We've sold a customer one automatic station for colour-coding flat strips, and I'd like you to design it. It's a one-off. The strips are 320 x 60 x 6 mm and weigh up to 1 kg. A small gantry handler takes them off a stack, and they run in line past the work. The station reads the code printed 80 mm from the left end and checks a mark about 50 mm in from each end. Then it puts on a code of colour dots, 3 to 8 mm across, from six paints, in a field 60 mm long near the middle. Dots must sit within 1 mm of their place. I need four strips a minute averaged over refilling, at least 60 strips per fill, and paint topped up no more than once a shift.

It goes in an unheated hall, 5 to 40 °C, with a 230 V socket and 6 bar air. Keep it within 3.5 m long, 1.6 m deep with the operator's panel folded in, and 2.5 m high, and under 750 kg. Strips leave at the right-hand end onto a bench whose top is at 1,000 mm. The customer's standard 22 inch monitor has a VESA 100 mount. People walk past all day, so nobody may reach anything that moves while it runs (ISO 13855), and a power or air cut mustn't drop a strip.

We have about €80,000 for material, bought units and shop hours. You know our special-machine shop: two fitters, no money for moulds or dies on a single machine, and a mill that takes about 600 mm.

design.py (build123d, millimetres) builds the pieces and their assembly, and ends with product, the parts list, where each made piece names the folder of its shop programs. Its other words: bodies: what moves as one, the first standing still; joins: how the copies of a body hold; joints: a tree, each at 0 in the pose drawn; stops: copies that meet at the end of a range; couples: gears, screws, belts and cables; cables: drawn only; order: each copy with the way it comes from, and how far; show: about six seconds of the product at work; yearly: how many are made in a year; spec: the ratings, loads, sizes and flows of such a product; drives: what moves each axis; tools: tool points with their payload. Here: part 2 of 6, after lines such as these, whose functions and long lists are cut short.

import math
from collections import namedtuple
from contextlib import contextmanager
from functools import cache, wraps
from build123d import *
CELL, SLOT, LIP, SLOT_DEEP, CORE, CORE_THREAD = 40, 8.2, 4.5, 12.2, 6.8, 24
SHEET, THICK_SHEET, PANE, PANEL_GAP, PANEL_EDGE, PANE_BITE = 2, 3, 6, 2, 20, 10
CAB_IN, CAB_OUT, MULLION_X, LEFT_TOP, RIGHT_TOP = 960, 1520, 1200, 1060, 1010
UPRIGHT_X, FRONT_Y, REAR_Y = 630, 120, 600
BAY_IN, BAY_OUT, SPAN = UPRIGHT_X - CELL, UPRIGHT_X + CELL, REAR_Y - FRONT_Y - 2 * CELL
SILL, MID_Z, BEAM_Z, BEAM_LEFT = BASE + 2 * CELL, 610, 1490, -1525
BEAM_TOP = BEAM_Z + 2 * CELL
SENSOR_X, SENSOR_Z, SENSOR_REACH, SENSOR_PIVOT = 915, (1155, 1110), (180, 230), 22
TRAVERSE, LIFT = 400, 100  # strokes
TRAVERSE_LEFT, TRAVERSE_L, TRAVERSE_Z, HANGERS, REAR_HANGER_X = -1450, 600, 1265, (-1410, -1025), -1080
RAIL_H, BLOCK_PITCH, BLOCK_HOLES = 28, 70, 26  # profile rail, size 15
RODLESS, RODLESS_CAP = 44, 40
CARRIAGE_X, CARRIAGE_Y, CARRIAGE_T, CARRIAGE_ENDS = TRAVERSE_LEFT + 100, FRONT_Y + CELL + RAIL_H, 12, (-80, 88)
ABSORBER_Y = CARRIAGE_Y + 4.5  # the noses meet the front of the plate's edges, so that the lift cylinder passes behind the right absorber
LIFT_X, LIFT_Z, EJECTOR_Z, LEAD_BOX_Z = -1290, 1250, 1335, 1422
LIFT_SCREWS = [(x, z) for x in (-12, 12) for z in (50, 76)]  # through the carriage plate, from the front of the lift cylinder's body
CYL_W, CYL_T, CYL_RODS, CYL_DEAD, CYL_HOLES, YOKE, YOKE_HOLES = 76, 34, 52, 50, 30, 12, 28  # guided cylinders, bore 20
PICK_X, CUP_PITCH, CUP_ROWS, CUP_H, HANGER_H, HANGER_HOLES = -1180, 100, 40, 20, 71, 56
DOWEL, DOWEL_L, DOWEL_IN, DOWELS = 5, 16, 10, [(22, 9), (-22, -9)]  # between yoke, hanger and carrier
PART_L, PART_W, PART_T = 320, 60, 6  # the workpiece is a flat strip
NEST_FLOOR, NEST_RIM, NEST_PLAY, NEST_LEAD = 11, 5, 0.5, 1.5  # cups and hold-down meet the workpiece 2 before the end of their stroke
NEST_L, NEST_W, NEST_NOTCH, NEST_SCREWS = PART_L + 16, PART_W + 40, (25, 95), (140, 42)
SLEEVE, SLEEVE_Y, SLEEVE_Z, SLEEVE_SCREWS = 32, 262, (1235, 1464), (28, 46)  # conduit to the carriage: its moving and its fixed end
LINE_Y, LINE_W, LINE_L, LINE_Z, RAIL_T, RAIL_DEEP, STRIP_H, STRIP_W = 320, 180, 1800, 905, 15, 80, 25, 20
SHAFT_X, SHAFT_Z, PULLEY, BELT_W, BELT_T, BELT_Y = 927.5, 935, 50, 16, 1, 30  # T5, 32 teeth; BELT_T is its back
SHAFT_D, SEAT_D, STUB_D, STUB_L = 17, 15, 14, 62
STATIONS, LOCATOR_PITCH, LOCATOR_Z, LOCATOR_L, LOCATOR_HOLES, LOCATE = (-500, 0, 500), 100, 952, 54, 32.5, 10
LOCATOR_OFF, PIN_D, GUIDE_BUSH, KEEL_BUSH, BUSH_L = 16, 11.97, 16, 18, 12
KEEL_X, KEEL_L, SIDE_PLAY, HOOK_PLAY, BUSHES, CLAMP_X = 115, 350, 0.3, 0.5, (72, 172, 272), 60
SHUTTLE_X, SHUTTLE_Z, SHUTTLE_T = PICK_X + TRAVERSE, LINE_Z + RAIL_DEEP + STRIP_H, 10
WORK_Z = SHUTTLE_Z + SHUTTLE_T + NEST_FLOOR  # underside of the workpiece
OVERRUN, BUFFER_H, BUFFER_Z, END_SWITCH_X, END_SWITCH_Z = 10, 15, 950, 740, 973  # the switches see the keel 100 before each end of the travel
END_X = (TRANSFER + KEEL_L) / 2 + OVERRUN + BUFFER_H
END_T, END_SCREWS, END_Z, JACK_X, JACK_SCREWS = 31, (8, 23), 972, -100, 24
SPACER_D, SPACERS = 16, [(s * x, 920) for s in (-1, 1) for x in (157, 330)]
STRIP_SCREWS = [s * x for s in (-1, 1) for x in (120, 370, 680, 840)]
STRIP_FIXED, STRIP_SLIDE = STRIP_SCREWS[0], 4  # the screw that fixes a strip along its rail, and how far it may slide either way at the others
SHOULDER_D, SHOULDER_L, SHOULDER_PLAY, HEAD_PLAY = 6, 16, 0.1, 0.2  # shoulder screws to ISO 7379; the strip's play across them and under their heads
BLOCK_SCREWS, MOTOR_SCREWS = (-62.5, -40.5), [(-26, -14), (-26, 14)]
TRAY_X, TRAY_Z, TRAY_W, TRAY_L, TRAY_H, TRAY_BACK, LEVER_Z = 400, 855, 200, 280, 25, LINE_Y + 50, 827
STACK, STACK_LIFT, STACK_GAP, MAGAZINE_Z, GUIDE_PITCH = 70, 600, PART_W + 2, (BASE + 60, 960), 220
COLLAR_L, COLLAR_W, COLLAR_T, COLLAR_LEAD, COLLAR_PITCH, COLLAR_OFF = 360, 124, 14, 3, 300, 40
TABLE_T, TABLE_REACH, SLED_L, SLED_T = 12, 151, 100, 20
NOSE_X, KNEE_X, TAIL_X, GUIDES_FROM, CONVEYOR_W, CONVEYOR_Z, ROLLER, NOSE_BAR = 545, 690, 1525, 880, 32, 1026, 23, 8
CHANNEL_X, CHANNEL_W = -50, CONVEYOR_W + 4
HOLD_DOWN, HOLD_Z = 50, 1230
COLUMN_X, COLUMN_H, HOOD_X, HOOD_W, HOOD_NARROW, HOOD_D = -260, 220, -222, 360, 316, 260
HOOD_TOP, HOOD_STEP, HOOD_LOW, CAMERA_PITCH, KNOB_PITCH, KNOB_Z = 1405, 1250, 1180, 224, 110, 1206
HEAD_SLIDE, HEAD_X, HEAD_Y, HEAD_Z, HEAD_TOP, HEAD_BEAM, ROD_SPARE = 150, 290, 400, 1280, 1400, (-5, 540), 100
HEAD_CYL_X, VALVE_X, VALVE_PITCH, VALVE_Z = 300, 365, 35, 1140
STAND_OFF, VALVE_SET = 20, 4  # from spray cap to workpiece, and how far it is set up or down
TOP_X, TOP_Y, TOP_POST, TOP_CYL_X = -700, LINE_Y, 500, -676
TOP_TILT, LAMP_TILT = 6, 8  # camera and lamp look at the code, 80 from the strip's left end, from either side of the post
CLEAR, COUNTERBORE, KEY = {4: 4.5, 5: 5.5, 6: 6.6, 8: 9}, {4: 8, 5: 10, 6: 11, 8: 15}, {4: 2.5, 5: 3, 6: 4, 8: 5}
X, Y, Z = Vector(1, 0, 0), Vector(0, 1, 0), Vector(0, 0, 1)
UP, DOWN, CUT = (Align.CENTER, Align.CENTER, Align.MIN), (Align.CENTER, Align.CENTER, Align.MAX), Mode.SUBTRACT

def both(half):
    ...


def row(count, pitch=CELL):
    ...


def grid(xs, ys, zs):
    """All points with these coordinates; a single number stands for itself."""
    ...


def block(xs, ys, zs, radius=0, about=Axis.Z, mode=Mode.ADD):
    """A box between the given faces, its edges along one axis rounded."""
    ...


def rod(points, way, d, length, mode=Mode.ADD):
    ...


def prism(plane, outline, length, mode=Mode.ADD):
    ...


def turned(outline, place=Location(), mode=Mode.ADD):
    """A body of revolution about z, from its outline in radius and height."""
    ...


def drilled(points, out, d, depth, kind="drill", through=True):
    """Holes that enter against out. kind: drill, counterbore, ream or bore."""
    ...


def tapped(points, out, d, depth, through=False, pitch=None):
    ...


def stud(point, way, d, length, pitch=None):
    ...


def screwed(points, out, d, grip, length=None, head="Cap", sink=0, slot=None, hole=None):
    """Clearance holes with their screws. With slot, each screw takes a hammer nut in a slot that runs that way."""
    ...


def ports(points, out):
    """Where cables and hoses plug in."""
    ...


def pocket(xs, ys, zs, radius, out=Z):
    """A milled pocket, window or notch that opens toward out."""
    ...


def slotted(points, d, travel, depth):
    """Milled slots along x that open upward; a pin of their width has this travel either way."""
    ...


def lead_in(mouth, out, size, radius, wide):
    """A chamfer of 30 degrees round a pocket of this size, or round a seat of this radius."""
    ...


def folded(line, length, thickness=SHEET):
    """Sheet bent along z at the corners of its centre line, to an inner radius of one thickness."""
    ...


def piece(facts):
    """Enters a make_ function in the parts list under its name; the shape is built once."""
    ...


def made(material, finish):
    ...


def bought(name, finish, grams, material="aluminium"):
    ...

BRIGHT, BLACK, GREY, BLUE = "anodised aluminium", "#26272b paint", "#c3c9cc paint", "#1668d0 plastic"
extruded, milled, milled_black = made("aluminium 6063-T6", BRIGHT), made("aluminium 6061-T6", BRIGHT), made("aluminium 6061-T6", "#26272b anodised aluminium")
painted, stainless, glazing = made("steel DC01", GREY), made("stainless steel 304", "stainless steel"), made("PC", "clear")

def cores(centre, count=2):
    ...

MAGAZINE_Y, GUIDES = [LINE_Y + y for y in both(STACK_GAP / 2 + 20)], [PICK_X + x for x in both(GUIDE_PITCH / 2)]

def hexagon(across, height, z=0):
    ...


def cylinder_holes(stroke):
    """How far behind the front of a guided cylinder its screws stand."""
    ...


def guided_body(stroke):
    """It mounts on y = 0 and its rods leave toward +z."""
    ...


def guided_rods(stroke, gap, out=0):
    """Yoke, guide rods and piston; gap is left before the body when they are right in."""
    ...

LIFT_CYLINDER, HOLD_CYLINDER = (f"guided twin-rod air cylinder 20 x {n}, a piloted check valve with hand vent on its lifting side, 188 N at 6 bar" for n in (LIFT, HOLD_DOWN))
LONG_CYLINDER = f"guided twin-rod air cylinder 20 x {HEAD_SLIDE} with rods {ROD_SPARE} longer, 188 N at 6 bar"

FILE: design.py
@bought(LIFT_CYLINDER, "aluminium", 800)
def make_lift_cylinder():
    with BuildPart() as body:
        add(guided_body(LIFT))
        tapped([(x, 0, -z) for x, z in LIFT_SCREWS], -Y, 5, 10)
    return body.part


@bought(LIFT_CYLINDER, "ground steel", 420, "steel C45")
def make_lift_rods():
    return guided_rods(LIFT, 2)


@bought(HOLD_CYLINDER, "aluminium", 540)
def make_hold_cylinder():
    return guided_body(HOLD_DOWN)


@bought(HOLD_CYLINDER, "ground steel", 300, "steel C45")
def make_hold_rods():
    return guided_rods(HOLD_DOWN, 2)


@bought(LONG_CYLINDER, "aluminium", 1050)
def make_slide_cylinder():
    return guided_body(HEAD_SLIDE)


@bought(LONG_CYLINDER, "ground steel", 790, "steel C45")
def make_slide_rods():
    return guided_rods(HEAD_SLIDE, ROD_SPARE, HEAD_SLIDE)


COMPACT = f"compact air cylinder 32 x {LOCATE}, round cover, inside thread M6, 480 N at 6 bar"


@bought(COMPACT, "aluminium", 230)
def make_locator_cylinder():
    """It mounts on z = 0 and its rod leaves toward -z."""
    with BuildPart() as body:
        Cylinder(26, LOCATOR_L, align=UP)
        rod(grid(row(2, LOCATOR_HOLES), row(2, LOCATOR_HOLES), 0), Z, 15, LOCATOR_L)
        rod([(0, 0, 14)], Z, 32, LOCATE + 12, CUT)
        Cylinder(6.05, 14, align=UP, mode=CUT)
        block(both(2), (21, 27), (0, LOCATOR_L), mode=CUT)  # groove for the switch
        screwed(grid(row(2, LOCATOR_HOLES), row(2, LOCATOR_HOLES), LOCATOR_L), Z, 5, 34, 60, sink=LOCATOR_L - 34)
        tapped(grid(0, -26, (10, 44)), -Y, 5, 6)
    return body.part


@bought(COMPACT, "ground steel", 50, "steel C45")
def make_locator_rod():
    with BuildPart() as piston:
        rod([(0, 0, -6)], Z, 12, 30)
        rod([(0, 0, 14 + LOCATE)], Z, 31.9, 12)
        for ys in ((-7, -5), (5, 7)):
            block(both(6), ys, (-6, -1), mode=CUT)  # spanner flats
        tapped([(0, 0, -6)], -Z, 6, 13)
    return piston.part


def groove_switch(length):
    with BuildPart() as switch:
        Box(length, 4.04, 5, align=DOWN)
        ports([(8, 0, 0)], Z)
    return switch.part


@bought("magnetic cylinder switch 24 V PNP, with clip for a 4 mm groove", "black plastic", 1, "PA6")
def make_cylinder_switch():
    return groove_switch(22)


@bought("magnetic position transmitter 24 V, two taught switching points and IO-Link, with clip for a 4 mm groove", "black plastic", 2, "PA6")
def make_position_switch():
    return groove_switch(28)


def push_in(tube):
    r = tube / 2 + 2
    with BuildPart() as fitting:
        turned([(0, 0), (r, 0), (r, 10), (r - 1, 10), (r - 1, 11), (r + 0.5, 11), (r + 0.5, 13), (0, 13)])
        stud((0, 0, 0), -Z, 5, 4)
        rod([(0, 0, -4)], Z, 2.5, 17, CUT)
        rod([(0, 0, 3)], Z, tube, 10, CUT)
        ports([(0, 0, 13)], Z)
    return fitting.part


@bought("push-in fitting M5 for 6 mm tube, with throttle", BLUE, 5, "PBT-GF30")
def make_air_fitting():
    return push_in(6)


@bought("push-in fitting M5 for 4 mm tube, with throttle", BLUE, 4, "PBT-GF30")
def make_small_fitting():
    """The handler's; at the cups its throttle keeps one open cup from spoiling the vacuum of the rest."""
    return push_in(4)


@bought("shock absorber M12 x 1 with stop collar, stroke 10, 12 J", "blackened steel", 45, "steel C45")
def make_shock_absorber():
    """Drawn pressed in, as at the end of the stroke; its face is at z = 0."""
    with BuildPart() as absorber:
        rod([(0, 0, 0)], -Z, 9, 4)
        stud((0, 0, -4), -Z, 12, 44, pitch=1)
    return absorber.part


# ---------------------------------------------------------------- Handler

LIFT_OFF, PORT_BLOCK, STOP_T = LIFT_X - CARRIAGE_X, 20, 15
TOOL_Y = CARRIAGE_Y + CARRIAGE_T + CYL_T / 2
CUPS = grid([PICK_X - LIFT_X + x for x in row(4, CUP_PITCH)], [LINE_Y - TOOL_Y + y for y in row(2, CUP_ROWS)], 0)
CARRIAGE_SCREWS = [c + h for c in row(2, BLOCK_PITCH) for h in row(2, BLOCK_HOLES)]


@milled_black
def make_carriage_plate():
    """Its origin lies on the rail's centre line, between the two carriages."""
    through = (-1, CARRIAGE_T + 1)
    with BuildPart() as plate:
        block((CARRIAGE_ENDS[0], 140), (0, CARRIAGE_T), (-60, 140))
        pocket((-100, 15), through, (30, 160), 8, Y)
        pocket((CARRIAGE_ENDS[1], 160), through, (-80, 25), 8, Y)
        screwed(grid(CARRIAGE_SCREWS, CARRIAGE_T, row(2, BLOCK_HOLES)), Y, 4, 5.5, 10, sink=6.5)
        screwed(grid(both(30), CARRIAGE_T, -20 - RODLESS / 2), Y, 6, 5.5, 16, sink=6.5)
        tapped(grid([LIFT_OFF + x for x in row(2, CYL_HOLES)], CARRIAGE_T, [LIFT_Z - TRAVERSE_Z + z for z in cylinder_holes(LIFT)]), Y, 5, CARRIAGE_T, through=True)
        tapped(grid(0, CARRIAGE_T, [SLEEVE_Z[0] - TRAVERSE_Z + z for z in SLEEVE_SCREWS]), Y, 6, CARRIAGE_T, through=True)
        drilled([(LIFT_OFF + x, 0, LIFT_Z - TRAVERSE_Z + z) for x, z in LIFT_SCREWS], -Y, CLEAR[5], CARRIAGE_T)
        screwed(grid(122, 0, cores(EJECTOR_Z - TRAVERSE_Z)), -Y, 6, 6, sink=6, slot=X)
    return plate.part


@milled
def make_stop_plate():
    with BuildPart() as plate:
        block((0, STOP_T), (-CELL, 90), both(20))
        screwed(grid(STOP_T, row(2), 0), X, 8, STOP_T, 30, "Button")
        tapped([(STOP_T, ABSORBER_Y - FRONT_Y, 0)], X, 12, STOP_T, through=True, pitch=1)
    return plate.part


def conduit_holder(reach):
    """It mounts on z = 0; the conduit runs along x."""
    with BuildPart() as holder:
        block(both(10), (-10, SLEEVE_SCREWS[1] + 8), (0, 6))
        block(both(10), both(10), (0, reach))
        rod([(-10, 0, reach)], X, SLEEVE + 8, 20)
        rod([(-10, 0, reach)], X, SLEEVE + 0.4, 20, CUT)
        screwed(grid(0, SLEEVE_SCREWS, 6), Z, 6, 6, slot=Y)
    return holder.part


@bought("snap holder for corrugated conduit 32, on a tall foot", "black plastic", 28, "PA6")
def make_moving_holder():
    return conduit_holder(SLEEVE_Y - CARRIAGE_Y - CARRIAGE_T)


@bought("snap holder for corrugated conduit 32", "black plastic", 18, "PA6")
def make_fixed_holder():
    return conduit_holder(BEAM_Z - SLEEVE_Z[1])


@milled_black
def make_left_port_block():
    """Covers the beam's end; the hole reaches the throttle in the cylinder's end cap."""
    with BuildPart() as cover:
        block((-15, 55), (-PORT_BLOCK, 0), (-85, 20))
        pocket((-35, 9), (-PORT_BLOCK - 1, 1), (-105, -48), 6, -Y)
        screwed(grid((15, 40), -PORT_BLOCK, 0), -Y, 6, 10, sink=10, slot=X)
        drilled([(20, -PORT_BLOCK, -50)], -Y, 8, PORT_BLOCK)
    return cover.part


@milled_black
def make_right_port_block():
    with BuildPart() as cover:
        block(both(22), (-PORT_BLOCK, 0), (-70, 20))
        screwed(grid(both(11), -PORT_BLOCK, 0), -Y, 6, 10, sink=10, slot=X)
        drilled([(0, -PORT_BLOCK, -50)], -Y, 8, PORT_BLOCK)
    return cover.part


@milled
def make_tool_hanger():
    with BuildPart() as hanger:
        block(both(36), both(15), (-HANGER_H, 0))
        screwed(grid(row(2, YOKE_HOLES), 0, -HANGER_H), -Z, 5, 30, 40, sink=HANGER_H - 30)
        tapped(grid(row(2, HANGER_HOLES), 0, -HANGER_H), -Z, 6, 18)
        for z, out in ((0, Z), (-HANGER_H, -Z)):
            drilled([(x, y * out.Z, z) for x, y in DOWELS], out, DOWEL, DOWEL_IN, "ream", through=False)
    return hanger.part


@milled
def make_tool_carrier():
    (left, near, _), (right, far, _) = CUPS[0], CUPS[-1]
    with BuildPart() as carrier:
        block((left - 15, right + 15), (-15, far + 10), (-10, 0))
        for xs in ((left - 35, -36), (36, right + 35)):
            pocket(xs, (-35, near - 10), (-11, 1), 8)
        screwed(grid(row(2, HANGER_HOLES), 0, -10), -Z, 6, 10, 20)
        drilled([(x, -y, 0) for x, y in DOWELS], Z, DOWEL + 0.02, 10, "ream")
        tapped([*CUPS, *grid([PICK_X - LIFT_X + x for x in both(12)], LINE_Y - TOOL_Y, 0)], Z, 5, 10, through=True)
    return carrier.part


@bought("bellows suction cup 15 mm, 1.5 folds, NBR, M5 male, 6 N", "black rubber", 4, "brass")
def make_suction_cup():
    with BuildPart() as cup:
        turned([(1, 0), (4, 0), (4, -8), (7.5, -11), (4.5, -14), (7.5, -CUP_H), (6.5, -CUP_H), (3, -14), (1, -8)])
        stud((0, 0, 0), Z, 5, 4.5)
        rod([(0, 0, 0)], Z, 2, 4.5, CUT)
    return cup.part


@bought("vacuum distributor, one to eight, push-in 4", "black plastic", 18, "PBT-GF30")
def make_distributor():
    with BuildPart() as distributor:
        block(both(19), both(10), (0, 22), 2)
        screwed(grid(both(12), 0, 22), Z, 5, 8, 16, sink=14)
        ports(grid(-19, both(5), 17), -X)
        ports(grid(both(4), both(6), 22), Z)
        ports(grid(19, both(5), 17), X)
        ports([(0, -10, 14)], -Y)
    return distributor.part


@bought("clip-in cover strip for slot 8, red, cut to 106", "#c03030 plastic", 4, "PP")
def make_cover_strip():
    with BuildPart() as strip:
        Box(106, 14, 1, align=UP)
        Box(106, SLOT + 0.04, LIP, align=DOWN)
    return strip.part


@bought("compact ejector 24 V 2 W, push-in 4, 85% vacuum, with normally open suction valve, normally shut blow-off valve, non-return valve and vacuum switch", "#9a9a94 plastic", 160, "PBT-GF30")
def make_ejector():
    """It lets the strip go only on a signal: without current it sucks on, and without air its non-return valve keeps the vacuum."""
    with BuildPart() as ejector:
        block(both(45), both(10), (0, 6))
        block(both(28), both(10), (6, 26), 2)
        screwed(grid(both(37), 0, 6), Z, 6, 6, slot=X)
        ports(grid((-18, 0, 18), 10, 16), Y)  # air, plug, vacuum
    return ejector.part


@bought("junction box 24 V for slot 8, two M8 sockets", "black plastic", 60, "PA6")
def make_lead_box():
    """Here the ejector's moving lead plugs into the fixed one."""
    with BuildPart() as box:
        block(both(15), both(42), (0, 22), 3)
        screwed(grid(0, both(32), 22), Z, 6, 10, sink=12, slot=Y)
        ports(grid(15, both(12), 11), X)
    return box.part


# ---------------------------------------------------------------- Magazine and nest

def strip_pocket(mouth, out, deep, lead, relief, through):
    """Takes the workpiece with NEST_PLAY all round; its square corners find reliefs, and the mouth leads it in."""
    size = (PART_L + 2 * NEST_PLAY, PART_W + 2 * NEST_PLAY)
    pocket(both(size[0] / 2), both(size[1] / 2), sorted((mouth + out.Z, mouth - out.Z * (deep + through))), 4, out)
    drilled(grid(both(PART_L / 2), both(PART_W / 2), mouth), out, relief, deep, "counterbore", through)
    lead_in((0, 0, mouth), out, size, 4, lead)


def channel(end, high):
    pocket((CHANNEL_X, end + 20), both(CHANNEL_W / 2), (-1, high + 1), 8)


@made("acetal (POM)", "black plastic")
def make_nest():
    """Catches a strip that comes down as much as 2 off its place. The notch takes two fingers, and clears the hold-down's pad."""
    top = NEST_FLOOR + NEST_RIM
    with BuildPart() as nest:
        block(both(NEST_L / 2), both(NEST_W / 2), (0, top))
        strip_pocket(top, Z, NEST_RIM, NEST_LEAD, 10, False)
        pocket(NEST_NOTCH, both(NEST_W / 2 + 10), (NEST_FLOOR, top + 1), 8)
        channel(NEST_L / 2, top)
        screwed(grid(both(NEST_SCREWS[0]), both(NEST_SCREWS[1]), top), Z, 5, top - 8, 16, sink=8)
    return nest.part


STACK_SENSOR_Y, STACK_SENSOR_HOLES = 46, 20


@made("acetal (POM)", "black plastic")
def make_stack_collar():
    """Centres the top of the stack under the cups, and keeps the second strip back."""
    with BuildPart() as collar:
        block(both(COLLAR_L / 2), both(COLLAR_W / 2), (0, COLLAR_T))
        strip_pocket(0, -Z, COLLAR_T, COLLAR_LEAD, 12, True)
        screwed(grid(both(COLLAR_PITCH / 2), [y - LINE_Y for y in MAGAZINE_Y], COLLAR_T), Z, 6, COLLAR_T - 5 + COLLAR_OFF, head="Button", sink=5, slot=X)
        tapped(grid(row(2, STACK_SENSOR_HOLES), STACK_SENSOR_Y, COLLAR_T), Z, 4, COLLAR_T, through=True)
    return collar.part


@bought(f"round spacer M6 x {COLLAR_OFF}, bore 6.4, outside 16, aluminium", "aluminium", 18)
def make_collar_spacer():
    with BuildPart() as sleeve:
        turned([(3.2, 0), (8, 0), (8, COLLAR_OFF), (3.2, COLLAR_OFF)])
    return sleeve.part


@bought("flat laser sensor 24 V PNP with background suppression", "black plastic", 8, "PBT-GF30")
def make_stack_sensor():
    """Stops the lift when the top strip's edge stands 3 over the collar."""
    with BuildPart() as sensor:
        block(both(16), both(7), (0, 9), 2)
        rod([(0, -7, 3)], Y, 4, 1, CUT)
        screwed(grid(row(2, STACK_SENSOR_HOLES), 0, 9), Z, 4, 9, 20)
        ports([(0, 7, 5)], Y)
    return sensor.part


@milled
def make_stack_stop():
    """Flat bar on end, which the strips are pushed against; x runs up it and z points to them."""
    high, thick = MAGAZINE_Z[1] - MAGAZINE_Z[0], -CAB_IN - CELL - PICK_X - PART_L / 2
    with BuildPart() as bar:
        block((-20, high + 20), both(20), (0, thick))
        screwed(grid((0, high), 0, thick), Z, 6, thick - 0.3, 30, "Countersunk", 0.3, Y)
    return bar.part


SCREW_AXIS = f"ball screw axis 16 x 5, stroke {STACK_LIFT}, with ball guide, limit switches and a 24 V 100 W servo motor of 1.2 N m with drive and spring brake"
SLED_HOLES, SLED_TOP = (20, 60), WORK_Z - TABLE_REACH - MAGAZINE_Z[0] + SLED_L / 2


@bought(SCREW_AXIS, "aluminium", 6200)
def make_stack_axis():
    """It mounts on y = 0, on both rear bearers."""
    high, way = MAGAZINE_Z[1] - MAGAZINE_Z[0], (SLED_TOP - SLED_L - STACK_LIFT, SLED_TOP)
    with BuildPart() as axis:
        block(both(30), (0, 60), (-40, high + 40), 3)
        block(both(24), (6, 40), way, mode=CUT)
        block(both(15), (0, 6), way, mode=CUT)
        for z in (0, high):
            block(both(56), (0, 10), (z - 15, z + 15))
        block(both(30), (50, 125), (-40, 0), 3)  # belt housing
        block(both(28), (66, 122), (0, 150), 4)
        screwed(grid(both(44), 10, (0, high)), Y, 6, 10, slot=X)
        ports([(0, 94, 150)], Z)
    return axis.part


@bought(SCREW_AXIS, "aluminium", 800)
def make_stack_sled():
    with BuildPart() as sled:
        block(both(23.95), (6.05, 39.95), both(SLED_L / 2))
        block(both(14.9), (-1, 7), both(SLED_L / 2))
        block(both(30), (-SLED_T, -0.5), both(SLED_L / 2))
        tapped(grid(row(2, SLED_HOLES[0]), -SLED_T, row(2, SLED_HOLES[1])), -Y, 6, 15)
    return sled.part


@milled
def make_table_post():
    """Its origin lies under the middle of the stack, level with the sled; its upper part rises between the top bearers."""
    back, top = STACK_GAP / 2 + CELL - SLED_T, TABLE_REACH - TABLE_T
    with BuildPart() as post:
        block(both(20), (-20, back), (-SLED_L / 2, top))
        pocket(both(21), (20, back + 25), (SLED_L / 2, top + 25), 10, X)
        screwed(grid(row(2, SLED_HOLES[0]), -20, row(2, SLED_HOLES[1])), -Y, 6, 37, 50, sink=back + 20 - 37)
        tapped(grid(row(2, SLED_HOLES[0]), 0, top), Z, 6, 18)
    return post.part


@milled
def make_stack_table():
    with BuildPart() as table:
        block(both(PART_L / 2 - 5), both(PART_W / 2 - 2), (-TABLE_T, 0))
        screwed(grid(row(2, SLED_HOLES[0]), 0, 0), Z, 6, TABLE_T - 6.5, 20, sink=6.5)
    return table.part


@bought("safety laser scanner 24 V 4 W, type 3, two channels, 275 degrees, field 3 m", "#e8c400 plastic", 670, "PC-ABS")
def make_safety_scanner():
    """It hangs under z = 0, and scans along the floor; it is blind for 85 degrees round its plug."""
    with BuildPart() as scanner:
        block(both(45), both(45), (-38, 0), 8)
        block(both(15), both(70), (-6, 0))
        turned([(0, -38), (32, -38), (42, -72), (42, -80), (0, -80)])
        screwed(grid(0, both(59), -6), -Z, 6, 6, slot=Y)
        ports([(45, 0, -20)], X)
    return scanner.part


@bought("reset and start station 24 V, two lit keys, magnet back, with 5 m of lead", "#c8ccce plastic", 380, "PC")
def make_reset_station():
    """It is drawn parked. In use it hangs outside the scanners' fields, in view of the machine."""
    with BuildPart() as station:
        block(both(34), both(55), (0, 50), 5)
        rod(grid(0, both(22), 50), Z, 28, 10)
        rod([(0, -55, 25)], -Y, 16, 16)
        ports([(0, -71, 25)], -Y)
    return station.part


# ---------------------------------------------------------------- Transfer line

LOCATORS = [x + c for x in STATIONS for c in row(2, LOCATOR_PITCH)]
KEEL_Y, BRACKET_Z, BLOCK_HEEL, KEEL_SCREWS, CLAMP_HOLES = LINE_W / 2 - STRIP_W - 6, 24, -78, row(3, 150), row(2, 50)


def line_rail(locators, switches):
    """Flat bar on edge; its outer face is y = 0."""
    with BuildPart() as rail:
        block(both(LINE_L / 2), (0, RAIL_T), (0, RAIL_DEEP))
        screwed([(x, 0, z - LINE_Z) for x, z in SPACERS] + grid([s * (END_X + x) for s in both(1) for x in END_SCREWS], 0, END_Z - LINE_Z), -Y, 6, RAIL_T, 25, "Button")
        tapped(grid(both(SHAFT_X + JACK_X), 0, [SHAFT_Z - LINE_Z + z for z in row(2, JACK_SCREWS)]), -Y, 5, RAIL_T, through=True)
        tapped(grid([s * (SHAFT_X + x) for s in both(1) for x in BLOCK_SCREWS], 0, SHAFT_Z - LINE_Z), -Y, 6, RAIL_T, through=True)
        tapped(grid(both(BAY_IN + 20), 0, BRACKET_Z), -Y, 6, RAIL_T, through=True)
        tapped(grid(STRIP_SCREWS, RAIL_T / 2, RAIL_DEEP), Z, 5, 15)
        for x in locators:
            drilled([(x, 0, LOCATOR_Z - LINE_Z)], -Y, GUIDE_BUSH, RAIL_T, "ream")
            tapped(grid([x + c for c in row(2, LOCATOR_HOLES)], 0, [LOCATOR_Z - LINE_Z + c for c in row(2, LOCATOR_HOLES)]), -Y, 5, RAIL_T, through=True)
        for x in switches:
            tapped([(x, 0, END_SWITCH_Z - LINE_Z)], -Y, 12, RAIL_T, through=True, pitch=1)
    return rail.part


@milled
def make_front_line_rail():
    return line_rail(LOCATORS, [])


@milled
def make_rear_line_rail():
    return line_rail([], both(END_SWITCH_X))


@made("HDPE", "black plastic")
def make_wear_strip():
    """Machined to height and width, since the keels run round it. One round hole fixes it; slots let it grow and shrink along the rail."""
    seat, sliding = SHOULDER_L - HEAD_PLAY, [x for x in STRIP_SCREWS if x != STRIP_FIXED]
    with BuildPart() as strip:
        block(both(LINE_L / 2), (0, STRIP_W), (0, STRIP_H))
        for top, d, depth in ((STRIP_H, COUNTERBORE[SHOULDER_D], STRIP_H - seat), (seat, SHOULDER_D + SHOULDER_PLAY, seat)):  # for the heads and the shoulders
            drilled([(STRIP_FIXED, RAIL_T / 2, top)], Z, d, depth, through=top == seat)
            slotted(grid(sliding, RAIL_T / 2, top), d, STRIP_SLIDE, depth)
    return strip.part


@bought(f"shoulder screw {SHOULDER_D} x {SHOULDER_L}, M5, ISO 7379, 12.9, with thread lock", "blackened steel", 7.3, "alloy steel 12.9")
def make_shoulder_screw():
    """Its shoulder is tightened on the rail, at z = 0; the head keeps the wear strip down without clamping it."""
    with BuildPart() as screw:
        rod([(0, 0, 0)], Z, SHOULDER_D, SHOULDER_L)
        rod([(0, 0, SHOULDER_L)], Z, 10, 4.5)
        chamfer(screw.edges().sort_by(Axis.Z)[-1], 0.4)
        with BuildSketch(Plane.XY.offset(SHOULDER_L + 4.5)):
            RegularPolygon(KEY[5] / 2, 6, major_radius=False)
        extrude(amount=-2.4, mode=CUT)
        rod([(0, 0, 0)], -Z, 3.86, 2.4)
        stud((0, 0, -2.4), -Z, 5, 7.1)
    return screw.part


@milled
def make_line_spacer():
    length = LINE_W - 2 * RAIL_T
    with BuildPart() as spacer:
        Cylinder(SPACER_D / 2, length, align=UP)
        chamfer(spacer.edges().filter_by(GeomType.CIRCLE), 0.5)
        tapped([(0, 0, 0)], -Z, 6, 15)
        tapped([(0, 0, length)], Z, 6, 15)
    return spacer.part


@milled
def make_end_block():
    """Carries the keels' buffers, and fills the belts' loops to within 4 of the pulleys, so that no finger is drawn in. Its origin lies level with the shaft."""
    half = LINE_W / 2 - RAIL_T
    with BuildPart() as stop:
        block((0, END_T), both(half), (-22, 48))
        for y in both(BELT_Y):
            pocket((-1, END_T + 1), (y - 12, y + 12), (21, 70), 8, X)
        for s in both(1):
            tapped(grid(END_SCREWS, s * half, END_Z - SHAFT_Z), Y * s, 6, 15)
        tapped(grid(END_T, both(KEEL_Y), BUFFER_Z - SHAFT_Z), X, 6, END_T, through=True)
    return stop.part


@bought(f"rubber buffer 20 x {BUFFER_H} with stud M6 x 18", "black rubber", 12, "rubber")
def make_buffer():
    with BuildPart() as buffer:
        turned([(0, 0), (10, 0), (10, 2), (8.5, BUFFER_H), (0, BUFFER_H)])
        stud((0, 0, 0), -Z, 6, 18)
    return buffer.part


@bought("inductive switch M12 x 1, 24 V PNP, flush, factor 1: range 4 on aluminium as on steel, with its nut", "chrome", 25, "brass")
def make_end_switch():
    """It is sure of the aluminium keel up to 3.2; the keel passes at 1.2 to 1.8."""
    with BuildPart() as switch:
        hexagon(17, 4)
        Cylinder(6, 30, align=UP)
        stud((0, 0, 0), -Z, 12, RAIL_T - 0.5, pitch=1)
        ports([(0, 0, 30)], Z)
    return switch.part


@milled
def make_jack_block():
    """Its screw pushes the bearing block along its slots, and so tightens the belts."""
    with BuildPart() as jack:
        block(both(8), (-RAIL_T, 0), both(19))
        screwed(grid(0, -RAIL_T, row(2, JACK_SCREWS)), -Y, 5, RAIL_T, 25)
        tapped([(-8, -RAIL_T / 2, 0)], -X, 6, 16, through=True)
    return jack.part


@extruded
def make_line_bracket():
    with BuildPart() as bracket:
        prism(Plane.XY.offset(-15), [(0, 0), (40, 0), (40, 6), (6, 6), (6, 40), (0, 40)], 30)  # angle 40 x 40 x 6
        screwed([(26, 6, 0)], Y, 6, 6, slot=X)
        screwed([(6, BRACKET_Z, 0)], X, 6, 6, 16)
    return bracket.part


BEARING_W, WAVE_H = 9, 1.6


def bearing_housing(seat, deep, closed=False):
    """Its origin is the shaft's centre on the rail's outer face; the slots set the belts' tension. A closed one covers the shaft's end."""
    with BuildPart() as housing:
        block((BLOCK_HEEL, 26), (-RAIL_T, 0), both(22))
        drilled([(0, 0, 0)], Y, 26, SEAT_L + 1 if closed else RAIL_T, "counterbore", through=not closed)
        drilled([(0, 0, 0)], Y, seat, deep, "bore", through=False)
        lead_in((0, 0, 0), Y, (seat, seat), seat / 2, 0.5)
        for x in BLOCK_SCREWS:
            screwed([(x, -RAIL_T, 0)], -Y, 6, RAIL_T, 25)
            pocket((x - 6, x + 6), (-RAIL_T - 1, 1), both(CLEAR[6] / 2), 3.2, Y)
        if deep == BEARING_W:
            tapped([(x, 0, z) for x, z in MOTOR_SCREWS], Y, 5, RAIL_T, through=True)
    return housing.part


@milled
def make_bearing_block():
    return bearing_housing(31.98, BEARING_W)  # seat of a 6002 bearing, 32 N7


@milled
def make_floating_block():
    """The front bearing slides in its seat on a wave washer, which takes up the rails' tolerance and keeps the shaft against the rear bearing."""
    return bearing_housing(32.02, BEARING_W + WAVE_H, closed=True)  # seat of a 6002 bearing, 32 H7


@piece({"bought": "wave spring washer for bearing 6201, 31.6 x 26.4 x 0.4, 50 N", "material": "spring steel", "finish": "ground steel", "grams": 0.74, "flexible": True})
def make_wave_washer():
    """Drawn at its working height; free, it is 3 high."""
    wave, turns = (WAVE_H - 0.4) / 2, [math.radians(10 * i) for i in range(36)]
    rims = [Edge.make_spline([(r * math.cos(a), r * math.sin(a), wave + wave * math.cos(3 * a)) for a in turns], periodic=True) for r in (13.2, 15.8)]
    with BuildPart() as washer:
        extrude(Face.make_surface_from_curves(*rims), amount=0.4, dir=Z)
    return washer.part


@piece({"bought": "BEARING 6002"})
def make_bearing_inner_ring():
    with BuildPart() as ring:
        turned([(7.5, 0), (10.2, 0), (10.2, 3), (9.4, 3), (9.4, 6), (10.2, 6), (10.2, 9), (7.5, 9)])
    return ring.part


@piece({"bought": "BEARING 6002"})
def make_bearing_outer_ring():
    with BuildPart() as ring:
        turned([(10.25, 0), (15.7, 0), (16, 0.3), (16, 8.7), (15.7, 9), (10.25, 9), (10.25, 5.98), (9.42, 5.98), (9.42, 3.02), (10.25, 3.02)])  # the balls are drawn as a rib
    return ring.part


SEAT_L, KEY_L, STUB_KEY_Z = 12, 20, LINE_W / 2 + 45

def shaft_steps(stub):
    """Diameter and length of each step, from the front end. The seats are k6 for 6002 bearings; the rest slides into its hubs."""
    return [(SEAT_D + 0.01, SEAT_L), (SHAFT_D - 0.03, LINE_W), (SEAT_D + 0.01, SEAT_L)] + [(STUB_D - 0.03, STUB_L)] * stub


def line_shaft(stub):
    with BuildPart() as shaft:
        z = -LINE_W / 2 - SEAT_L
        for d, length in shaft_steps(stub):
            rod([(0, 0, z)], Z, d, length)
            z += length
        ends = shaft.faces().sort_by(Axis.Z)
        chamfer([*ends[0].edges(), *ends[-1].edges()], 0.5)
        for z, floor in [(z, SHAFT_D / 2 - 3) for z in both(BELT_Y)] + [(STUB_KEY_Z, STUB_D / 2 - 3)] * stub:
            pocket((floor, 12), both(2.5), (z - KEY_L / 2, z + KEY_L / 2), 2.49, X)  # keyway for DIN 6885 A 5 x 5 x 20
    return shaft.part


@made("steel C45", "blackened steel")
def make_idler_shaft():
    return line_shaft(False)


@made("steel C45", "blackened steel")
def make_drive_shaft():
    return line_shaft(True)


@bought("parallel key DIN 6885 A 5 x 5 x 20", "ground steel", 3.7, "steel C45")
def make_key():
    with BuildPart() as key:
        block((0, 5), both(2.5), both(KEY_L / 2), 2.49, Axis.X)
    return key.part


@bought("timing pulley T5, 32 teeth, for a 16 mm belt, bore 17 with keyway", "aluminium", 120)
def make_pulley():
    with BuildPart() as pulley:
        Cylinder(PULLEY / 2, BELT_W + 2)
        with PolarLocations(PULLEY / 2, 32):
            Box(2.5, 2.6, BELT_W + 2, mode=CUT)
        rod(grid(0, 0, (-BELT_W / 2 - 3, BELT_W / 2 + 1)), Z, PULLEY + 5, 2)
        rod([(0, 0, BELT_W / 2 + 3)], Z, 34, 11)
        Cylinder(SHAFT_D / 2, 60, mode=CUT)
        block((0, SHAFT_D / 2 + 2.3), both(2.52), both(30), mode=CUT)
        tapped([(0, 17, 16.5)], Y, 6, 10, through=True)
    return pulley.part


@bought("timing belt T5, 16 wide, polyurethane with steel cords, open, cut to 3870", "black rubber", 150, "TPU")
def make_belt():
    with BuildPart() as belt:
        with BuildSketch():
            SlotCenterToCenter(2 * SHAFT_X, PULLEY + 2 * BELT_T)  # its teeth, 1.2 high, are left off, and its ends, which meet in the clamp, are drawn joined
            SlotCenterToCenter(2 * SHAFT_X, PULLEY, mode=CUT)
        extrude(amount=BELT_W / 2, both=True)
    return belt.part


GEARMOTOR = "brushless worm gear motor 24 V 180 W, 5000 rpm, 25:1, 6 N m, hollow shaft 14, with encoder and spring brake"


@bought(GEARMOTOR, "#3a3c40 paint", 2600)
def make_gearmotor():
    with BuildPart() as case:
        block((-34, 30), (0, 56), (-55, 30), 4, Axis.Y)
        rod([(-2, 30, -55)], -Z, 56, 110)
        rod([(-2, 30, -165)], -Z, 50, 40)
        rod([(0, 0, 0)], Y, 28.06, 56, CUT)
        rod([(0, 20, 0)], Y, 40.2, 16, CUT)
        screwed([(x, 56, z) for x, z in MOTOR_SCREWS], Y, 5, 40, 50, sink=16)
        ports(grid((-12, 8), 30, -205), -Z)  # phases and brake, encoder
    return case.part


@bought(GEARMOTOR, "ground steel", 260, "steel C45")
def make_gearmotor_output():
    with BuildPart() as hollow:
        rod([(0, 1, 0)], Y, 28, 54)
        rod([(0, 20.05, 0)], Y, 40, 15.9)
        rod([(0, 0, 0)], Y, STUB_D, 56, CUT)
        block((0, STUB_D / 2 + 2.3), (0, 56), both(2.52), mode=CUT)
    return hollow.part


@milled
def make_shuttle_plate():
    end = KEEL_X + KEEL_L / 2
    with BuildPart() as plate:
        block((-NEST_L / 2, end), both(LINE_W / 2 - 2), (0, SHUTTLE_T))
        channel(end, SHUTTLE_T)
        screwed(grid([KEEL_X + x for x in KEEL_SCREWS], both(KEEL_Y), SHUTTLE_T) + grid([CLAMP_X + x for x in CLAMP_HOLES], both(BELT_Y), SHUTTLE_T), Z, 5, 4.5, 16, sink=SHUTTLE_T - 4.5)
        tapped(grid(both(NEST_SCREWS[0]), both(NEST_SCREWS[1]), SHUTTLE_T), Z, 5, SHUTTLE_T, through=True)
    return plate.part


@milled
def make_keel():
    """Guides the shuttle between the wear strips and hooks under them; the front one takes the locators' bushes."""
    with BuildPart() as keel:
        block(both(KEEL_L / 2), (-10, 6), (SHAFT_Z - SHUTTLE_Z, 0))
        pocket(both(KEEL_L / 2 + 20), (-11, SIDE_PLAY - 6), (-STRIP_H - HOOK_PLAY, 20), 6, -Y)
        drilled(grid([x - KEEL_X for x in BUSHES], -10, LOCATOR_Z - SHUTTLE_Z), -Y, KEEL_BUSH, 16, "ream")
        tapped(grid(KEEL_SCREWS, 0, 0), Z, 5, 16)
    return keel.part


def keel_bush(wide, high):
    with BuildPart() as bush:
        turned([(0, 0), (KEEL_BUSH / 2 + 0.01, 0), (KEEL_BUSH / 2 + 0.01, 1 - BUSH_L), (KEEL_BUSH / 2 - 0.4, -BUSH_L), (0, -BUSH_L)])
        block(both(wide / 2), both(high / 2), (-BUSH_L, 0), wide / 2 - 0.01, mode=CUT)
    return bush.part


@bought(f"oblong locating bush 12 x 13.5, outside {KEEL_BUSH}, {BUSH_L} long, 60 HRC", "ground steel", 11, "tool steel O1")
def make_locating_bush():
    """The middle one. Its slot stands upright: it fixes the shuttle along the line, and leaves the height to the wear strips."""
    return keel_bush(12.02, 13.5)


@bought(f"press-in bush 13 x {KEEL_BUSH} x {BUSH_L}, 60 HRC", "ground steel", 11, "tool steel O1")
def make_catch_bush():
    """The outer two are wide: a station's second pin backs up the first, and never binds against it."""
    return keel_bush(13, 13)


@bought(f"sintered bronze bush 12 x {GUIDE_BUSH} x {BUSH_L}", "bronze", 7, "sintered bronze")
def make_guide_bush():
    """Takes the pin's side load off the cylinder."""
    with BuildPart() as bush:
        turned([(6, 0), (GUIDE_BUSH / 2, 0), (GUIDE_BUSH / 2, BUSH_L), (6, BUSH_L)])
        chamfer(bush.edges().filter_by(GeomType.CIRCLE), 0.4)
    return bush.part


@milled
def make_locator_spacer():
    with BuildPart() as spacer:
        block(both(21.5), both(21.5), (0, LOCATOR_OFF))
        drilled([(0, 0, LOCATOR_OFF)], Z, 14, LOCATOR_OFF)
        drilled(grid(row(2, LOCATOR_HOLES), row(2, LOCATOR_HOLES), LOCATOR_OFF), Z, CLEAR[5], LOCATOR_OFF)
    return spacer.part


CLAMP_H, CLAMP_L, CLAMP_SCREWS, CLAMP_NIP = SHUTTLE_Z - SHAFT_Z - PULLEY / 2, 50, (17, 13.5), 0.2


@milled
def make_belt_clamp():
    """Each end of the belt has a plate of its own with ten teeth; the groove is shallower than the belt's back, so the plates nip it."""
    with BuildPart() as clamp:
        block(both(CLAMP_L), both(19), (-CLAMP_H, 0))
        pocket(both(CLAMP_L + 15), both(BELT_W / 2 + 0.5), (-CLAMP_H - 1, BELT_T - CLAMP_NIP - CLAMP_H), 6, -Z)
        tapped(grid(CLAMP_HOLES, 0, 0), Z, 5, 16)
        tapped(grid([c + x for c in row(2, CLAMP_L) for x in both(CLAMP_SCREWS[0])], both(CLAMP_SCREWS[1]), -CLAMP_H), -Z, 4, 14)
    return clamp.part


@bought("toothed clamp plate for a T5 belt, 16 wide, 50 x 38", "aluminium", 28)
def make_clamp_plate():
    with BuildPart() as plate:
        block(both(CLAMP_L / 2), both(19), (-6, 0))
        for x in row(10, 5):
            prism(Plane.XZ.offset(-BELT_W / 2 - 0.5), [(x - 1.35, 0), (x - 0.9, -1.25), (x + 0.9, -1.25), (x + 1.35, 0)], BELT_W + 1, CUT)
        screwed(grid(both(CLAMP_SCREWS[0]), both(CLAMP_SCREWS[1]), -6), -Z, 4, 6, 16)
    return plate.part


PIN_L, PIN_FLATS, PIN_FLATS_L = LOCATOR_OFF + RAIL_T - 6, 10, 5
PIN = [(0, -10), (2.5, -10), (3, -9.5), (3, -2), (2.2, -2), (2.2, 0), (PIN_D / 2, 0), (PIN_D / 2, PIN_L - 3), (4.5, PIN_L), (0, PIN_L)]  # radius, height; M6, relief, shank, lead-in


@made("steel C45", "blackened steel")
def make_locator_pin():
    with BuildPart() as pin:
        turned(PIN)
        for ys in ((-8, -PIN_FLATS / 2), (PIN_FLATS / 2, 8)):
            block(both(8), ys, (0, PIN_FLATS_L), mode=CUT)
    return pin.part


CONVEYOR = "miniature belt conveyor 26 x 1000 with ramp nose and side guides, 24 V 15 W gear motor with drive, 200 rpm, 0.5 N m"


def conveyor_loop(grow, half, mode=Mode.ADD):
    """The shape round nose bar, knee and roller; its origin is the roller's centre."""
    r, nose, low = ROLLER / 2 + grow, NOSE_X - TAIL_X, (NOSE_BAR - ROLLER) / 2
    with BuildSketch(Plane.XZ) as sketch:
        with BuildLine():
            Polyline((0, r), (KNEE_X - TAIL_X, r), (nose, low + NOSE_BAR / 2 + grow))
            ThreePointArc((nose, low + NOSE_BAR / 2 + grow), (nose - NOSE_BAR / 2 - grow, low), (nose, -r))
            Line((nose, -r), (0, -r))
            ThreePointArc((0, -r), (r, 0), (0, r))
        make_face()
    extrude(sketch.sketch, half, both=True, mode=mode)


@bought(CONVEYOR, "aluminium", 2300)
def make_conveyor_frame():
    half, floor = CONVEYOR_W / 2, RIGHT_TOP - CONVEYOR_Z
    with BuildPart() as frame:
        conveyor_loop(0, half)
        for x in (CAB_IN + 20 - TAIL_X, CAB_OUT - 20 - TAIL_X):
            block((x - 10, x + 10), both(60), (floor, floor + 3))
            for ys in ((-60, 2 - half), (half - 2, 60)):
                block((x - 10, x + 10), ys, (floor, floor + 6))
            screwed(grid(x, both(48), floor + 6), Z, 6, 6, slot=Y)
        for ys in ((-STACK_GAP / 2 - 3, -STACK_GAP / 2), (STACK_GAP / 2, STACK_GAP / 2 + 3)):
            block((GUIDES_FROM - TAIL_X, -16), ys, (floor + 6, 20))
        rod([(0, half, 0)], Y, 28, 100)
        rod([(0, 2.5 - half, 0)], Y, ROLLER + 1, CONVEYOR_W - 5, CUT)
        rod([(0, -half, 0)], Y, 8.06, CONVEYOR_W + 15, CUT)
        ports([(0, half + 100, 0)], Y)
    return frame.part


@bought(CONVEYOR, "ground steel", 90, "steel C45")
def make_conveyor_roller():
    half = CONVEYOR_W / 2
    with BuildPart() as roller:
        rod([(0, 2.55 - half, 0)], Y, ROLLER - 0.04, CONVEYOR_W - 5.1)
        rod([(0, -half, 0)], Y, 8, CONVEYOR_W + 14)
    return roller.part


@bought(CONVEYOR, "black rubber", 60, "rubber")
def make_conveyor_belt():
    with BuildPart() as belt:
        conveyor_loop(1, CONVEYOR_W / 2 - 3)
        conveyor_loop(0, CONVEYOR_W / 2, CUT)
    return belt.part


TRAY_BRACKET, TRAY_SCREWS = 10, 24


@milled
def make_tray_rest():
    """Its origin lies on the post. It carries the tray to its far end, and stops it there."""
    stop, half = TRAY_BACK + SHEET + 0.5 - FRONT_Y - 20, TRAY_W / 2
    with BuildPart() as rest:
        block(both(half + 10), (-35, stop + 12), (0, 15))
        pocket(both(half + 0.5), (-55, stop), (10, 20), 6.5)
        drilled(grid(both(half), stop - 0.5, 15), Z, 14, 5, "counterbore", through=False)
        screwed(grid(row(2, TRAY_SCREWS), -20 - TRAY_BRACKET / 2, 10), Z, 5, 4.5, 16, sink=5.5)
    return rest.part


@milled
def make_tray_bracket():
    """Squares the rest to the post, and is clamped there by the lever."""
    with BuildPart() as bracket:
        block(both(22), (-TRAY_BRACKET, 0), (-48, 0))
        drilled([(0, -TRAY_BRACKET, LEVER_Z - TRAY_Z)], -Y, CLEAR[6], TRAY_BRACKET)
        tapped(grid(row(2, TRAY_SCREWS), -TRAY_BRACKET / 2, 0), Z, 5, 15)
    return bracket.part


@stainless
def make_drip_tray():
    half = TRAY_W / 2 - SHEET / 2
    with BuildPart() as tray:
        folded([(-half, TRAY_H), (-half, SHEET / 2), (half, SHEET / 2), (half, TRAY_H)], TRAY_L)
    return tray.part


@stainless
def make_tray_end():
    with BuildPart() as end:
        block(both(TRAY_W / 2), (0, TRAY_H), (0, SHEET), 2)
    return end.part


@bought("swivel foot for a light sensor, for slot 8, die-cast", BLACK, 38, "zinc")
def make_sensor_foot():
    with BuildPart() as bracket:
        block(both(10), (-10, 28), (0, 6))
        block((6, 10), both(8), (0, SENSOR_PIVOT + 8), 3, Axis.X)
        screwed([(0, 20, 6)], Z, 6, 6, slot=Y)
        screwed([(10, 0, SENSOR_PIVOT)], X, 4, 4, 16)
    return bracket.part


@bought("laser sensor 24 V PNP with background suppression, range 10 to 400, metal housing", BLACK, 25, "zinc")
def make_light_sensor():
    """It turns about x on its foot's screw, and looks along z."""
    with BuildPart() as sensor:
        block(both(6), both(9), (-10, 16), 2, Axis.X)
        rod([(0, 0, 16)], -Z, 8, 1, CUT)  # window
        tapped([(6, 0, 0)], X, 4, 12, through=True)
        ports([(0, 9, -4)], Y)
    return sensor.part


# ---------------------------------------------------------------- Hold-down, camera hood, dosing head and top unit

@milled
def make_hold_plate():
    with BuildPart() as plate:
        block((0, 10), both(60), both(45))
        screwed(grid(10, both(49), row(2)), X, 6, 10, slot=Y)
        tapped(grid(10, row(2, CYL_HOLES), [z - 50 for z in cylinder_holes(HOLD_DOWN)]), X, 5, 10, through=True)
    return plate.part


@made("acetal (POM)", "white plastic")
def make_hold_pad():
    with BuildPart() as pad:
        block(both(38), both(28), (-10, 0))
        screwed(grid(row(2, HANGER_HOLES), 0, -10), -Z, 6, 6, 16, "Button", 4)
    return pad.part


@bought("camera and light junction box 24 V, for profile 40 x 160", "#33353a plastic", 420, "PC-ABS")
def make_junction_box():
    with BuildPart() as box:
        block(both(80), (-20, 40), (0, 80), 3)
        block(both(48), (-17, 37), (6, 77), mode=CUT)
        screwed(grid(both(60), 0, 80), Z, 8, 6, 20, sink=74)
        ports(grid((-35, 35, 0), 25, 80), Z)
    return box.part


HOOD_OFF, ROOF_T = COLUMN_X - HOOD_X, 10
HOOD_SCREWS = (-40, 60)  # of the cover, from the roof's middle
STAY_X, STAY_T, STAY_D, STAY_H, STAY_ROOF, STAY_FACE, CAMERA_SET = 148, 10, 85, 140, (15, 70), (-25, -125), 6


@milled_black
def make_hood_spacer():
    high = BEAM_Z - HOOD_TOP
    with BuildPart() as spacer:
        block((-35, 80), both(20), (-high, 0))
        screwed(grid(row(2), 0, -high), -Z, 8, 35, 50, sink=high - 35)
        tapped(grid((0, 60), both(11), -high), -Z, 6, 18)
    return spacer.part


@milled
def make_hood_roof():
    with BuildPart() as roof:
        block(both(HOOD_NARROW / 2 - SHEET), (0, HOOD_D), (-ROOF_T, 0))
        screwed(grid((HOOD_OFF, HOOD_OFF + 60), (9, 31), -ROOF_T), -Z, 6, ROOF_T, 20)
        drilled(grid(row(2, CAMERA_PITCH), LINE_Y - FRONT_Y - CELL, 0), Z, 20, ROOF_T)  # camera cables
        tapped(grid(both(120), 0, -ROOF_T / 2), -Y, 5, 15)
        screwed(grid(both(STAY_X), STAY_ROOF, 0), Z, 5, ROOF_T, 20)
        for s in both(1):
            tapped(grid(s * (HOOD_NARROW / 2 - SHEET), [HOOD_D / 2 + y for y in HOOD_SCREWS], -ROOF_T / 2), X * s, 5, 15)
    return roof.part


@milled
def make_hood_stay():
    """Braces the face, on which the cameras hang, against the roof."""
    with BuildPart() as stay:
        prism(Plane.YZ.offset(-STAY_T / 2), [(0, 0), (0, -STAY_H), (25, -STAY_H), (STAY_D, -25), (STAY_D, 0)], STAY_T)
        tapped(grid(0, STAY_ROOF, 0), Z, 5, 14)
        tapped(grid(0, 0, STAY_FACE), -Y, 5, 14)
    return stay.part


KNOBS = [c + k for c in row(2, CAMERA_PITCH) for k in row(2, KNOB_PITCH)]


@milled
def make_hood_face():
    with BuildPart() as face:
        block(both(HOOD_W / 2), (-6, 0), (HOOD_LOW - HOOD_TOP, HOOD_STEP - HOOD_TOP), 5, Axis.Y)
        block(both(HOOD_NARROW / 2), (-6, 0), (HOOD_STEP - HOOD_TOP, 0))
        block(both(HOOD_W / 2 - 4), (-6, 0), (-ROOF_T - 4, 3), 3, Axis.Y)
        screwed(grid(both(120), -6, -ROOF_T / 2), -Y, 5, 6, 16, "Button")
        screwed(grid(both(STAY_X), -6, [z - ROOF_T for z in STAY_FACE]), -Y, 5, 5.8, 16, "Countersunk", 0.2)
        with BuildSketch(Plane.XZ):
            with Locations([(x, KNOB_Z - HOOD_TOP) for x in KNOBS]):
                SlotCenterToCenter(2 * CAMERA_SET, CLEAR[8], rotation=90)  # each camera's height is set here
        extrude(amount=6, mode=CUT)
    return face.part


@made("aluminium 5052-H32", BRIGHT)
def make_hood_cover():
    half, deep, high = HOOD_NARROW / 2 - SHEET / 2, HOOD_D + 3 + SHEET / 2, HOOD_TOP - HOOD_STEP + 3
    with BuildPart() as cover:
        folded([(-half, 0), (-half, deep), (half, deep), (half, 0)], high)
        for s in both(1):
            screwed(grid(s * HOOD_NARROW / 2, [HOOD_D / 2 + y for y in HOOD_SCREWS], high - 3 - ROOF_T / 2), X * s, 5, SHEET, 12, "Button")
    return cover.part


CAMERA_Y, CAMERA_HOLES = LINE_Y - FRONT_Y - CELL, 60


@milled
def make_camera_holder():
    with BuildPart() as holder:
        block(both(66), (0, CAMERA_Y + 45), both(8))
        pocket(both(45), (35, CAMERA_Y - 55), both(9), 10)
        pocket(both(33), (CAMERA_Y - 33, CAMERA_Y + 33), both(9), 32.9)
        tapped(grid(row(2, KNOB_PITCH), 0, 0), -Y, 8, 22)
        tapped(grid(row(2, CAMERA_HOLES), [CAMERA_Y + y for y in row(2, CAMERA_HOLES)], 8), Z, 5, 16, through=True)
    return holder.part


@bought("knurled knob screw M8 x 20, head 24", "black plastic", 18, "mild steel")
def make_knob_screw():
    with BuildPart() as knob:
        turned([(0, 0), (12, 0), (12, 12), (10, 14), (0, 14)])
        stud((0, 0, 0), -Z, 8, 20)
    return knob.part


@bought("inspection camera 5 Mpixel 24 V 6 W, with lens tube and ring light", "#222326 plastic", 620)
def make_camera():
    with BuildPart() as camera:
        block(both(38), both(38), (0, 6), 6)
        block(both(22), both(22), (6, 70), 3)
        rod([(0, 0, 0)], -Z, 62, 114)
        rod([(0, 0, -106)], -Z, 52, 8, CUT)
        screwed(grid(row(2, CAMERA_HOLES), row(2, CAMERA_HOLES), 6), Z, 5, 6, 16)
        ports([(0, 0, 70)], Z)
    return camera.part


HEAD_W, HEAD_OFF, HEAD_PLATE_T, HEAD_HANGER_Y, FLUID_Y = 160, 30, 15, LINE_Y - CELL, 215
RISER_H, HEAD_SCREWS, HOSE_HOLES = HEAD_TOP - HEAD_PLATE_T - HEAD_Z - 20, both(50), row(6, 15)  # the left screws are reached through the cross beam
SPARE_PORTS = grid(-58, -15, (-30, -56))  # of the hose block; the upper one is plugged


@milled
def make_head_plate():
    """Its origin lies under the middle of the hanger."""
    with BuildPart() as plate:
        block([HEAD_OFF + x for x in both(HEAD_W / 2)], (FLUID_Y + 15 - HEAD_HANGER_Y - 30, HEAD_Y + 20 - HEAD_HANGER_Y), (-HEAD_PLATE_T, 0))
        screwed(grid(row(2), row(2), -HEAD_PLATE_T), -Z, 8, 6.5, 20, sink=HEAD_PLATE_T - 6.5)
        screwed(grid([HEAD_OFF + x for x in HEAD_SCREWS], (FLUID_Y - HEAD_HANGER_Y, HEAD_Y - HEAD_HANGER_Y), 0), Z, 6, 8, 20, sink=HEAD_PLATE_T - 8)
        drilled(grid([HEAD_OFF + x for x in HOSE_HOLES], FLUID_Y - HEAD_HANGER_Y, 0), Z, 7, HEAD_PLATE_T)
    return plate.part


@milled
def make_head_riser():
    with BuildPart() as riser:
        block(both(HEAD_W / 2), both(20), (-RISER_H, 0))
        screwed(grid(both(68), 0, 0), Z, 6, 40, sink=RISER_H - 40, slot=X)
        tapped(grid(HEAD_SCREWS, 0, 0), Z, 6, 18)
    return riser.part


@milled
def make_hose_block():
    """Guides the six fluid hoses down to the valves, and is the bulkhead for the head slide's two air lines."""
    with BuildPart() as guide:
        block(both(HEAD_W / 2), both(15), (-70, 0))
        tapped(grid(HEAD_SCREWS, 0, 0), Z, 6, 18)
        drilled(grid(HOSE_HOLES, 0, 0), Z, 7, 70)
        tapped([(0, -15, -20), (56, -15, -42), *SPARE_PORTS], -Y, 5, 30, through=True)
    return guide.part


SLIDE_L, SLIDE_Z = HEAD_SLIDE + CYL_DEAD, HEAD_Z - 20 - RAIL_H
VALVE_SCREWS, VALVE_PORTS = [(-6, 14), (6, -14)], (-31, 31, 0)
SCALE_L, SCALE_T, READER_Y, READER_W, READER_HOLES = 220, 1.5, 22.5, 15, 36  # the encoder's scale on the head beam; its reading head passes 1 behind it


@milled
def make_slide_plate():
    """Its origin lies under the rail, between the two carriages."""
    with BuildPart() as plate:
        block(both(SLIDE_L / 2), (LINE_Y - 12 - HEAD_Y, CYL_W / 2), (-10, 0))
        screwed(grid(CARRIAGE_SCREWS, row(2, BLOCK_HOLES), -10), -Z, 4, 5.5, 10, sink=4.5)
        tapped(grid([z - SLIDE_L / 2 for z in cylinder_holes(HEAD_SLIDE)], row(2, CYL_HOLES), 0), Z, 5, 10, through=True)
        screwed(grid([VALVE_X - HEAD_CYL_X - SLIDE_L / 2 + x for x in both(50)], LINE_Y - HEAD_Y, 0), Z, 5, 10, 20)
        tapped(grid(row(2, READER_HOLES), READER_Y + READER_W / 2, 0), Z, 4, 10, through=True)
    return plate.part


ENCODER = "magnetic linear encoder 24 V 1 W, 0.05 mm a step, gap up to 2: self-adhesive scale 10 wide with reference mark, and reading head on a foot"


@bought(ENCODER, "black rubber", 12, "rubber")
def make_encoder_scale():
    with BuildPart() as scale:
        block(both(SCALE_L / 2), (0, SCALE_T), both(5))
    return scale.part


@bought(ENCODER, BLACK, 60)
def make_encoder_head():
    """It stands on the slide plate, and reads toward -y."""
    with BuildPart() as reader:
        block(both(24), (0, READER_W), (0, 4))
        block(both(12), (0, READER_W), (0, 48))
        screwed(grid(row(2, READER_HOLES), READER_W / 2, 4), Z, 4, 4, 10)
        ports([(0, READER_W, 30)], Y)
    return reader.part


@milled
def make_rod_anchor():
    high = RAIL_H + 10 + CYL_T
    with BuildPart() as anchor:
        block((-38, 0), both(25), (-high, 0))
        screwed(grid((-28, -10), 0, -high), -Z, 6, 30, sink=high - 30, slot=X)
        screwed(grid(-38, row(2, YOKE_HOLES), CYL_T / 2 - high), -X, 5, 30, 40, sink=8)
    return anchor.part


@milled
def make_valve_plate():
    drop = VALVE_Z - SLIDE_Z + 10
    with BuildPart() as plate:
        block(both(68), both(5), (-180, 0))
        pocket(both(56), both(6), (-168, -105), 6, Y)
        tapped(grid(both(50), 0, 0), Z, 5, 15)
        tapped([(c + s * x, 5, drop + z) for c in row(3, VALVE_PITCH) for x, z in VALVE_SCREWS for s in both(1)], Y, 4, 10, through=True)
    return plate.part


@bought("micro spray valve, air opened and spring closed, PTFE seals, round jet cap 0.3 for dots of 3 to 8 mm from 20 mm", "stainless steel", 210, "stainless steel 304")
def make_dosing_valve():
    """It mounts on y = 0, in slots. The spray air carries each dose over the gap to the workpiece."""
    tip = WORK_Z + PART_T + STAND_OFF - VALVE_Z
    with BuildPart() as valve:
        block(both(11), (-22, 0), both(40), 2)
        turned([(0, tip), (2.5, tip), (7, tip + 7), (7, tip + 16), (9, tip + 16), (9, tip + 28), (8, tip + 28), (8, -40), (0, -40)], Pos(0, -11))  # air cap and its nut
        turned([(0, 40), (4, 40), (4, 46), (8, 46), (8, 62), (0, 62)], Pos(0, -11))  # stroke adjuster
        rod(grid(0, -22, VALVE_PORTS), -Y, 10, 12)
        ports(grid(0, -34, VALVE_PORTS), -Y)  # fluid, opening air, spray air
        screwed([(x, -22, z) for x, z in VALVE_SCREWS], -Y, 4, 17, 25, sink=5)
        for wide, y in ((CLEAR[4], 0), (COUNTERBORE[4], 17)):
            with BuildSketch(Plane.XZ.offset(y)):
                with Locations(VALVE_SCREWS):
                    SlotCenterToCenter(2 * VALVE_SET, wide, rotation=90)
            extrude(amount=22 - y, mode=CUT)
    return valve.part


TOP_Z = BEAM_TOP + TOP_POST + 30
TOP_CAMERA_X, LAMP_W, LAMP_OFF, LAMP_LEG, LAMP_PIVOT = 100, 26, 8, 13, Vector(-6, 0, -36)
LAMP_SCREW = LAMP_PIVOT - Y * (LAMP_W / 2 + LAMP_LEG)


@milled_black
def make_top_block():
    with BuildPart() as head:
        block((-20, 60), both(30), (-33, 0))
        pocket((-40, 80), both(20.1), (-34, -30), 8, -Z)  # squares it to the post
        screwed([(0, 0, 0)], Z, 8, 10, 25, sink=20)
        tapped(grid(20, both(20), 0), Z, 6, 18)
    return head.part


@milled
def make_top_plate():
    with BuildPart() as plate:
        block((0, TOP_CYL_X - TOP_X + SLIDE_L), both(CYL_W / 2), (0, 10))
        screwed(grid(20, both(20), 10), Z, 6, 6, 16, "Button", 4)
        tapped(grid([TOP_CYL_X - TOP_X + z for z in cylinder_holes(HEAD_SLIDE)], row(2, CYL_HOLES), 10), Z, 5, 10, through=True)
        screwed(grid([TOP_CAMERA_X + x for x in both(12)], 0, 10), Z, 5, 4.5, 16, sink=5.5)
    return plate.part


@milled
def make_lamp_holder():
    """The lamp is aimed about the screw in its leg, which then clamps it."""
    with BuildPart() as holder:
        block((-12, 0), both(LAMP_W / 2 + LAMP_LEG), (LAMP_PIVOT.Z - 10, 25))
        pocket((-13, 1), (-LAMP_W / 2, 40), (-60, -17), 4, -X)
        screwed(grid(-12, row(2, YOKE_HOLES), 0), -X, 5, 6.5, 16, sink=5.5)
        drilled([LAMP_SCREW], -Y, CLEAR[5], LAMP_LEG + 1, through=False)
    return holder.part


@bought("LED spot lamp 24 V 3 W, 16 degree beam, window purged by air, push-in 6", "aluminium", 90)
def make_spot_lamp():
    """It shines along -z. The code lies 4 degrees off plumb with the slide in, and 13 with it out: both times well inside the beam, and left of the post and its bearer."""
    with BuildPart() as lamp:
        block([LAMP_OFF + x for x in both(LAMP_W / 2)], both(LAMP_W / 2), (-34, 6), 1)
        rod([(LAMP_OFF, 0, -34)], -Z, 22, 8)
        rod([(LAMP_OFF, 0, -42)], Z, 18, 2, CUT)
        tapped([(0, -LAMP_W / 2, 0)], -Y, 5, 14)
        ports(grid(LAMP_OFF, LAMP_W / 2, (-24, -4)), Y)  # air, plug
    return lamp.part


@bought("code reading camera 24 V 4 W with long lens and lamp output, on a swivel stem", "#4a3a42 plastic", 240)
def make_top_camera():
    """It is tilted to look down between two cross bearers at the strip in the first station."""
    swivel = Location((0, 0, -73), (0, TOP_TILT, 0))
    with BuildPart() as camera:
        block(both(20), both(10), (-18, 0))
        rod([(0, 0, -18)], -Z, 12, 58)
        with Locations(swivel):
            Box(32, 32, 45, align=DOWN)
            Cylinder(14, 87, align=DOWN)
        tapped(grid(both(12), 0, 0), Z, 5, 14)
        ports([(swivel * Pos(-16, 0, -12)).position], -X)
        ports([(swivel * Pos(0, 16, -30)).position], Y)
    return camera.part


# ---------------------------------------------------------------- Tanks and air

TANK, SHORT_TANK = (f"pressure tank {n} l, stainless, 0.6 MPa, wall mounted, with relief valve and level sensor" for n in (1.2, 1))
